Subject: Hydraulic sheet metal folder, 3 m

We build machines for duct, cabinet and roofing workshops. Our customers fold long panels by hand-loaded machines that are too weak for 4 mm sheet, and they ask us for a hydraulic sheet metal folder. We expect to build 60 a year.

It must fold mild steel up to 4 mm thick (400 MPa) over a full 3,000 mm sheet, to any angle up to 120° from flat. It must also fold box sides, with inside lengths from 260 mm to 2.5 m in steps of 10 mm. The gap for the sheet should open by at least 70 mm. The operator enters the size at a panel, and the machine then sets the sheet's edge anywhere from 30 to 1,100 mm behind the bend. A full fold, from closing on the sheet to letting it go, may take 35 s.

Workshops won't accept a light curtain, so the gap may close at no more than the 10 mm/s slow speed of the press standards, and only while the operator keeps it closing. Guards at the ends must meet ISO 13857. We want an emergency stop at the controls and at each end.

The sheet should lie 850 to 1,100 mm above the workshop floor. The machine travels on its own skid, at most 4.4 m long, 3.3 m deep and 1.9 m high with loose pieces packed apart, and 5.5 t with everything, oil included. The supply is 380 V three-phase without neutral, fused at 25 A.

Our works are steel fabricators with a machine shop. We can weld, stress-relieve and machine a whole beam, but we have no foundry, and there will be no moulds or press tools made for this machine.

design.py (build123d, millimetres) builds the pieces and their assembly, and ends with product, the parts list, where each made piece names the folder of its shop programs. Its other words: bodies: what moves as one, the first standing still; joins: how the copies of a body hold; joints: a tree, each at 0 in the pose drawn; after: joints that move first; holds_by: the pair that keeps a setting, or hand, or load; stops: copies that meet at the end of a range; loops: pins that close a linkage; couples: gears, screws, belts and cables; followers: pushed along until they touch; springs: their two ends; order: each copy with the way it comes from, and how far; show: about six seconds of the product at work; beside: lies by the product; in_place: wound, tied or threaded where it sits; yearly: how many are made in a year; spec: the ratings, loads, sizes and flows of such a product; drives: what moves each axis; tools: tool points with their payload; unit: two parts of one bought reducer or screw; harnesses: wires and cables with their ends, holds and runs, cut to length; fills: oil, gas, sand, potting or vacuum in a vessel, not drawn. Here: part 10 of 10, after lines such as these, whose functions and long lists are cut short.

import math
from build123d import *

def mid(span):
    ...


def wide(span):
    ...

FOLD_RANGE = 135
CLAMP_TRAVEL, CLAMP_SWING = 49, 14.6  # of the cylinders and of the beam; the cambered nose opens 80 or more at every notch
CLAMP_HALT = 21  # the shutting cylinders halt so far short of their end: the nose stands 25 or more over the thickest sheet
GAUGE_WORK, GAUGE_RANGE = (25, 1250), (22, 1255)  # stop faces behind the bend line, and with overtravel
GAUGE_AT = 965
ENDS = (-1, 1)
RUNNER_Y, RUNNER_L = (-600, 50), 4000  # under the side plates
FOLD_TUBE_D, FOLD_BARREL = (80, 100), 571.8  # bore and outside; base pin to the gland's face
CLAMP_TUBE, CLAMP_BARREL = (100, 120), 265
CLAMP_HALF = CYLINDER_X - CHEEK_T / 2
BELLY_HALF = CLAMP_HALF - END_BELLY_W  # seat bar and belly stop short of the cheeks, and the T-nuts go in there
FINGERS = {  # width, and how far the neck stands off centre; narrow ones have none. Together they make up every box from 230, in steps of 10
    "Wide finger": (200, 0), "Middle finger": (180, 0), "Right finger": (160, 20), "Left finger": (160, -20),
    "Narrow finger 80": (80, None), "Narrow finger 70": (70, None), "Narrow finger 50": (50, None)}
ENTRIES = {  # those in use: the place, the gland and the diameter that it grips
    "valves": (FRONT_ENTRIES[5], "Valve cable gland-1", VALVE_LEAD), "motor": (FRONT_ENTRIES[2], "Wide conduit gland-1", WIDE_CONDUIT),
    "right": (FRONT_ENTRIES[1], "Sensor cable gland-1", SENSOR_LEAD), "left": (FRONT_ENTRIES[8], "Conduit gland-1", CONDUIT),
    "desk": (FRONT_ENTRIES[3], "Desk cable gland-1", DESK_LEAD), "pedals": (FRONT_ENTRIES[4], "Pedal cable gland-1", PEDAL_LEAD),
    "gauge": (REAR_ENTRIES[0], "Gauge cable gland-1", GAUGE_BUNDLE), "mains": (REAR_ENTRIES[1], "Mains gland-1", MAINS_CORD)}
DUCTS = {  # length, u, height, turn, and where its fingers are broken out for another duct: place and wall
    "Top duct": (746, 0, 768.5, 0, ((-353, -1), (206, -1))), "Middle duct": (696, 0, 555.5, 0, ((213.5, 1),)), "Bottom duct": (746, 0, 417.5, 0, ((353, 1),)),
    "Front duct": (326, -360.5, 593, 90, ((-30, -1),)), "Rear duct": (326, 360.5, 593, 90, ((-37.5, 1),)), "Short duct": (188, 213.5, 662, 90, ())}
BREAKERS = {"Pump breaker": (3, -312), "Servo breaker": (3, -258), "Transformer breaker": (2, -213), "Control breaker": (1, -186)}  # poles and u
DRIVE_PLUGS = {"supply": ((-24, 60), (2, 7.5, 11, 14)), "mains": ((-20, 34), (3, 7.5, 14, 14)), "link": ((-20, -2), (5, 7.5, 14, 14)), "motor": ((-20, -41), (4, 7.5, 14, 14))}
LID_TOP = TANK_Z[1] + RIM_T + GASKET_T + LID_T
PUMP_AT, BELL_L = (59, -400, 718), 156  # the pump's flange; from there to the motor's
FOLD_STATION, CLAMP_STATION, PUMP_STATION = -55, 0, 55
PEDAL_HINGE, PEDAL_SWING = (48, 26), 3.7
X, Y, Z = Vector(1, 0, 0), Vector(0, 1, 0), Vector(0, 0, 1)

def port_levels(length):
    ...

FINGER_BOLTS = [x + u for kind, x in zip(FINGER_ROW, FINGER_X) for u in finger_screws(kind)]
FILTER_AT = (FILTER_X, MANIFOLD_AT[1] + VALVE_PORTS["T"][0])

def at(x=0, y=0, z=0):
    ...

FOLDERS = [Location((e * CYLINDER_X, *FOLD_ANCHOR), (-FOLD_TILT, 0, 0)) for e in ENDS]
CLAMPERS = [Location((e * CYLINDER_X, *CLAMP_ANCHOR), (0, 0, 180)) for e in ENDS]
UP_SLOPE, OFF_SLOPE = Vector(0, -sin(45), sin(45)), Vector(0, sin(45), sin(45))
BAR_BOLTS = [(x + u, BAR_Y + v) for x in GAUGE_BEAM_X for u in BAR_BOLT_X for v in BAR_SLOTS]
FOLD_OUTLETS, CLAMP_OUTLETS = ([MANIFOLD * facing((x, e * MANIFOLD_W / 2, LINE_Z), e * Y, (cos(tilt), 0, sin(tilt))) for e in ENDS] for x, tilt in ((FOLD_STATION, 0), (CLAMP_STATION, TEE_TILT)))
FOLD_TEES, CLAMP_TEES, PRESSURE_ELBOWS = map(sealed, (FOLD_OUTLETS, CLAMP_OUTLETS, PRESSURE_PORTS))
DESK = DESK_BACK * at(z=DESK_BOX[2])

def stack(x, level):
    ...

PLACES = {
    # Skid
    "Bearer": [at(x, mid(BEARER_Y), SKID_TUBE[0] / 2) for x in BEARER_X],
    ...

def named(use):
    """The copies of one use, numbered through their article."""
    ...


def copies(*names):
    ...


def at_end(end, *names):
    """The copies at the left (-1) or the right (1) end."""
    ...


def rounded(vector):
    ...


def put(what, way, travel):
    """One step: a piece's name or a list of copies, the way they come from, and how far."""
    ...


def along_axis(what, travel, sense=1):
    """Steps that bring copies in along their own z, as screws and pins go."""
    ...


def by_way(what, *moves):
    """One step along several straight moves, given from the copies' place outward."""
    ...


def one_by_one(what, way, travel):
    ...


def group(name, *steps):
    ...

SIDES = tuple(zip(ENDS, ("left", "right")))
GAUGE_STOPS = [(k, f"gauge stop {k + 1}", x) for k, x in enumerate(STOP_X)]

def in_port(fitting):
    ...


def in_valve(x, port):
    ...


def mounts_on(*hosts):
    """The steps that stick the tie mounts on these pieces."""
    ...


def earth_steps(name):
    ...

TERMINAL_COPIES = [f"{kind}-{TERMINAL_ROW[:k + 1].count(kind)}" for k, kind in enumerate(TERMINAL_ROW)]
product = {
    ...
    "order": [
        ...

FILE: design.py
        group("gauge drive", {"put": ["Screw beam-1"]}, put(["Beam foot-2"], -Z, 20), put(["Hanger-2"], -Y, 20), put("Servo plate", X, 20), put(copies("Fixed pad", "Free pad"), Z, 80),
              put("Screw beam plug", Y, 20), put(["@screw"], Z, 100), *along_axis("Support screw", 80),
              put(copies("Servo housing", "Servo shaft"), Y, 50), put("Servo strip", -Y, 50), *along_axis("Servo screw", 130),
              put("Motor pulley", -Y, 35), *along_axis("Motor pulley screw", 15), {"put": ["Belt-1"], "in_place": "wound"},  # it is endless, and slips on with the servo slid in along its slots
              put("Belt guard", -Y, 45), *along_axis("Belt guard screw", 15)),
        put(["@gauge drive"], -Y, 300), *along_axis("Beam foot screw", 40),

        *[step for k, name in enumerate(("rear limit", "front limit")) for step in (
            group(name, {"put": [f"Limit bracket-{k + 1}"]}, put([f"Limit sensor-{k + 1}"], Z, 70), *along_axis(copies("Limit sensor nut")[2 * k:2 * k + 2], 40)), by_way([f"@{name}"], -60 * X, -100 * Y, 200 * Z))],
        by_way("Limit bracket screw", -60 * X, 100 * Z),
        group("table frame", {"put": ["Rear member-1"]}, put("Left leg", -X, 50), put("Right leg", X, 50), *one_by_one("Post", -Z, 50),
              put("Panel tab", -Y, 20), put("Leg plate", -Z, 20), put("Leg cap", Z, 20), put("Edge tube", Z, 50), put(copies("Low rail", "Inner rail"), Y, 50), put("Cross rail", Z, 60), put("Rail end", Y, 20),
              put("Cabinet pad", Z, 20), put("Inner rail plug", Y, 20), *along_axis(copies("Slat nut", "Hanger nut", "Leg nut"), 25)),
        *[group(f"{side} foot", {"put": at_end(e, "Levelling foot")}, put(at_end(e, "Foot nut"), Z, 90)) for e, side in SIDES],
        group("table", {"put": ["@table frame"]}, *[put([f"@{side} foot"], -Z, 70) for e, side in SIDES]),
        put(["@table"], -Y, 500), *mounts_on("Rear member", "Post", "Guide beam"), *along_axis("Rail end bolt", 40), *along_axis("Edge tube screw", 50), *along_axis("Hanger screw", 35),
        put("Saddle", Z, 30), *along_axis("Saddle screw", 30),
        *[group(name, {"put": [named("Gauge stop")[k]]}, put([named("Stop head")[k]], Z, 15)) for k, name, x in GAUGE_STOPS],
        group("crossbar", {"put": ["Crossbar-1"]}, *one_by_one("Saddle strip", X, 3000), put("Holder strip", X, 3000), put("Stop holder", Z, 30), *along_axis("Gauge stop screw", 60),
              put("Stop spring", Z, 50), *[put([f"@{name}"], Z, 30) for k, name, x in GAUGE_STOPS], *along_axis("Stop pin", 45)),
        put(["@crossbar"], Z, 200),
        *[by_way(copies("Crossbar screw")[k:k + 2], -27 * Z, (-1) ** (k // 2 + 1) * 60 * X, -200 * Z, -1000 * Y) for k in range(0, len(BAR_BOLTS), 2)],
        group("board", {"put": ["Mounting plate-1"]}, put(copies("Top rail", "Terminal rail"), -X, 20), *along_axis("Rail screw", 15),
              *[put(copies(name, f"{name} handle"), -X, 100) for name in BREAKERS], put(copies("Contactor", "Contactor front", "Overload relay", "Overload front"), -X, 100),
              put(copies("Controller", "Terminal cover", "Serial plug"), -X, 100), *[put(list(relay), -X, 100) for relay in zip(*map(copies, ("Relay socket", "Relay", "Relay lever")))],
              *one_by_one(TERMINAL_COPIES, -X, 60),
              put(copies("Servo drive", *[f"Drive {name} plug" for name in (*DRIVE_PLUGS, "encoder")]), -X, 20), put("Power supply", -X, 20),
              put(copies("Transformer", "Primary terminals", "Secondary terminals", "Transformer plate"), -X, 20), *along_axis("Unit screw", 15),
              *[put(name, -X, 60) for name in DUCTS], *along_axis("Duct screw", 60)),
        group("door", {"put": ["Door-1"]}, *along_axis("Door leaf nut", 5), *earth_steps("door"), put("Door seal", X, 30), put("Name plate", -X, 5), put(copies("Lock barrel", "Lock plug"), -X, 40), put("Lock nut", X, 40),
              put("Lock cam", X, 10), *along_axis("Lock cam screw", 15)),
        group("cabinet", {"put": ["Cabinet shell-1"]}, *along_axis("Fixed leaf nut", 5), put("Cabinet roof", Z, 40), put("Cabinet floor", -Z, 40), put("Plate boss", -X, 300), *earth_steps("cabinet"), *earth_steps("cable earth"),
              *mounts_on("Cabinet shell"), *along_axis([copy for entry, copy, d in ENTRIES.values()], 15),
              by_way("Blanking plug", -50 * Y, 30 * Z, -320 * X), by_way(copies("Gland nut", "Wide gland nut"), 50 * Y, 30 * Z, -320 * X),
              put("Isolator front", Y, 20), by_way("Isolator body", -60 * Y, -300 * X), *along_axis("Isolator screw", 25), by_way(["@board"], -200 * X, -12 * Z, -200 * X),
              *along_axis("Plate bolt", 25)),
        put(["@cabinet"], -X, 300), *along_axis("Cabinet bolt", 20),
        *[step for e, side in SIDES for step in (group(f"{side} side cover", {"put": [f"{side.capitalize()} side cover-1"]}, put(at_end(e, "Cover stud"), Z, 50)), put([f"@{side} side cover"], Z, 260))],
        *[by_way(at_end(e, "Hexagon nut"), -45 * Z, -170 * e * X, 200 * Z) for e in ENDS], put("Slat", Z, 50), *along_axis("Slat screw", 60),
        group("home sensor", {"put": copies("Home bracket")}, put("Home sensor", Y, 70), *along_axis("Home sensor nut", 40)),
        put(["@home sensor"], Z, 350), by_way("Home bracket screw", 60 * X, 350 * Z),
        put("Clamp spring", Z, 300), put("Spring seat", Z, 100), put("Rod lock nut", Z, 80), put("Sensor flag", Z, 100), put("Clevis", Z, 60),
        *along_axis("Open sensor", 10), *along_axis("Open sensor screw", 30), put("Gap sensor", Y, 30), *along_axis("Gap sensor screw", 25),
        group("clamping beam", {"put": ["Sloping plate-1"]}, put("Seat bar", -UP_SLOPE, 50), put("Crest plate", UP_SLOPE, 50),
              put("Clamping rib", -OFF_SLOPE, 100), put("Back plate", -Y, 100), put("Belly plate", -Z, 200),
              *[put(at_end(e, *names), e * X, 100) for e in ENDS
                for names in (["Belly end"], ["Left cheek", "Right cheek"], ["Cheek boss"], ["Beam bearing", "Beam bearing ball"], ["Pivot sleeve"], ["Tail bush"])],
              *[by_way([nut], (mid((BELLY_HALF, CLAMP_HALF)) - x) * X, 100 * OFF_SLOPE) for nut, x in zip(copies("Finger nut"), FINGER_BOLTS)],
              put(copies(*FINGERS), OFF_SLOPE, 60), *along_axis("Finger screw", 90)),
        put(["@clamping beam"], Z, 400),
        *[step for e, side in SIDES for step in (
            put(at_end(e, "Eccentric"), e * X, 200),
            group(f"{side} tail pin", {"put": at_end(e, "Tail pin")}, *along_axis(at_end(e, "Tail nipple"), 15)), put([f"@{side} tail pin"], e * X, 180))],
        *along_axis("Tail set screw", 30),
        *along_axis("Eccentric cap", 80), *along_axis("Eccentric cap screw", 40),
        *along_axis("Quadrant", 30), *along_axis("Quadrant screw", 40), *along_axis("Lever", 40), *along_axis("Collar", 20), *along_axis("Collar screw", 50), *along_axis("Grip", 30),
        *[put(at_end(e, "Plunger body", "Plunger pin"), e * X, 70) for e in ENDS],
        group("desk", {"put": ["Desk-1"]}, *earth_steps("desk earth"), *along_axis(copies("Screen", "Screen glass", "Button body", "Button cap", "Stop button body", "Stop button head"), 50),
              *along_axis("Screen screw", 100), *along_axis(copies("Button contacts", "Stop button contacts"), 100, -1)),
        group("console", {"put": ["Console base-1"]}, put("Console post", Z, 20), *along_axis("Desk back", 20), *along_axis("Desk nut", 5), *mounts_on("Console base")),
        group("hood", {"put": ["Pedal hood-1"]}, put("Pedal divider", -Z, 140)),
        group("pedals", {"put": ["Pedal plate-1"]}, put(copies("Foot switch", "Clamp pedal", "Fold pedal"), Z, 20), *along_axis("Foot switch screw", 15),
              put(["@hood"], Z, 50), *along_axis("Pedal hood screw", 15)),
        put(["@console"], Y, 300), put(["@pedals"], Y, 300),
        group("rear panel", {"put": ["Rear panel-1"]}, put("Stiffener", Y, 30)), put(["@rear panel"], -Y, 40), *along_axis(copies("Rear panel screw", "Leg screw"), 25),
        *[step for e, side in SIDES for step in (
            group(f"{side} guard", {"put": at_end(e, "Guard")}, put(at_end(e, "Guard stay"), -e * X, 40),
                  *[put(at_end(e, *names), -e * X, 60) for names in (["Stop plate"], ["Stop station base"], ["Stop station screw"], ["Stop station lid", "Stop station head"])],
                  *along_axis(at_end(e, "Guard grommet"), 10), *mounts_on(*at_end(e, "Guard", "Guard stay"))), put([f"@{side} guard"], Y, 30))],
        *[by_way(at_end(e, "Guard screw", "Stay screw"), 130 * Y, -200 * e * X, 600 * Y) for e in ENDS],
        put("Encoder coupling", -X, 20),
        group("encoder", {"put": ["Encoder bracket-1"]}, put(copies("Encoder housing", "Encoder shaft"), -X, 30), *along_axis("Encoder screw", 12)),
        put(["@encoder"], -X, 40), *along_axis("Encoder bracket screw", 20), *along_axis("Coupling screw", 15),
        *[step for e, side in SIDES for step in (
            group(f"{side} pivot cover", {"put": at_end(e, "Pivot cover")}, put(at_end(e, "Pivot cover back"), -Y, 20), put([f"{side.capitalize()} pivot cover front-1"], Y, 20),
                  *along_axis(at_end(e, "Pivot cover grommet"), 10)),
            put([f"@{side} pivot cover"], e * X, 120))],
        *along_axis("Pivot cover screw", 20),
        put("Stand panel", -Y, 30), *along_axis("Stand panel screw", 20),
        put(["@desk"], Plane(DESK).z_dir, 100), *along_axis("Desk screw", 15),
        *[put(f"{name} cover", -X, 300) for name in DUCTS],
        by_way(["@door"], -22 * Y, -60 * X), put(copies("Fixed leaf", "Door leaf"), -Y, 20), by_way("Fixed leaf screw", -25 * Y, -100 * X), *along_axis("Door leaf screw", 15),
    ],
    "show": [
        {"move": {"left clamping stroke": CLAMP_TRAVEL, "left setting": 0, "pump": 360}, "seconds": 0.8},
        {"move": {"gauge": 100 - GAUGE_AT, "pump": 900}, "seconds": 1.2},
        {"move": {"left clamping stroke": CLAMP_HALT, "left setting": 0, "clamp pedal": PEDAL_SWING, "pump": 1080}, "seconds": 0.6},
        {"move": {"clamp pedal": 0, "pump": 1140}, "seconds": 0.2},
        {"move": {"left clamping stroke": 0, "left setting": 0, "clamp pedal": PEDAL_SWING, "pump": 1290}, "seconds": 0.5},
        {"move": {"fold": FOLD_RANGE, "clamp pedal": 0, "fold pedal": PEDAL_SWING, "pump": 2070}, "seconds": 1.8},
        {"move": {"fold": 0, "fold pedal": 0, "pump": 2610}, "seconds": 1.2},
        {"move": {"left clamping stroke": CLAMP_TRAVEL, "left setting": 0, "gauge": 0, "pump": 3060}, "seconds": 1},
    ],
    "spec": {
        "size": [RUNNER_L, None, 1690],  # on its skid
        "grams": 4100000,
        "volts": 380, "watts": 8500,
        "mates": [["Manifold-1", "NG6 subplate", rounded(stack(FOLD_STATION, 0).position), [0, 0, 1]], ["Manifold-1", "G3/8 port", rounded(FOLD_OUTLETS[0].position), [0, -1, 0]],
                  [named("Folding port")[0], "G3/8 port"], ["Bell housing-1", "SAE A mount", list(PUMP_AT), [-1, 0, 0]],
                  ["Desk-1", "22 hole", rounded(PLACES["Stop button body"][0].position), rounded(Plane(DESK).z_dir)]],
        "work": [{"drive": "left folding stroke", "by": "fluid", "out": "fold", "travel": FOLD_RANGE, "newtons": 8000000, "rated": 170000},  # both cylinders; 4 x 3200 of mild steel
                 {"drive": "left clamping stroke", "by": "fluid", "out": "clamp pivot", "travel": 14, "newtons": 42000000, "rated": 266000},  # 120 kN at the nose
                 {"drive": "gauge screw", "by": "motor", "out": "gauge", "travel": wide(GAUGE_RANGE), "newtons": 1000, "rated": 3600}],
        "loads": [*[{"in": barrel, "bar": 170} for barrel in copies("Folding barrel", "Clamping barrel")], {"in": "Manifold-1", "bar": 180}],
        "flows": [{"of": "oil", "bar": 180, "in": in_port(PRESSURE_ELBOWS[1]), "out": in_valve(FOLD_STATION, "P"), "bore": 6},
                  {"of": "oil", "bar": 170, "in": in_valve(FOLD_STATION, "A"), "out": in_port(FOLD_TEES[0]), "bore": 6},
                  {"of": "oil", "bar": 170, "in": in_valve(CLAMP_STATION, "B"), "out": in_port(CLAMP_TEES[1]), "bore": 6},
                  {"of": "oil", "bar": 3, "in": in_valve(FOLD_STATION, "T"), "out": [*FILTER_AT, LID_TOP - 100], "bore": 6},
                  {"of": "oil", "bar": 170, "in": in_port(PLACES["Folding elbow"][0]), "out": rounded((FOLDERS[0] * at(0, -32, port_levels(FOLD_BARREL)[0])).position), "bore": 8},
                  {"of": "oil", "bar": 170, "in": in_port(PLACES["Clamping elbow"][0]), "out": rounded((CLAMPERS[0] * at(z=port_levels(CLAMP_BARREL)[0])).position), "bore": 8}],
    },
}
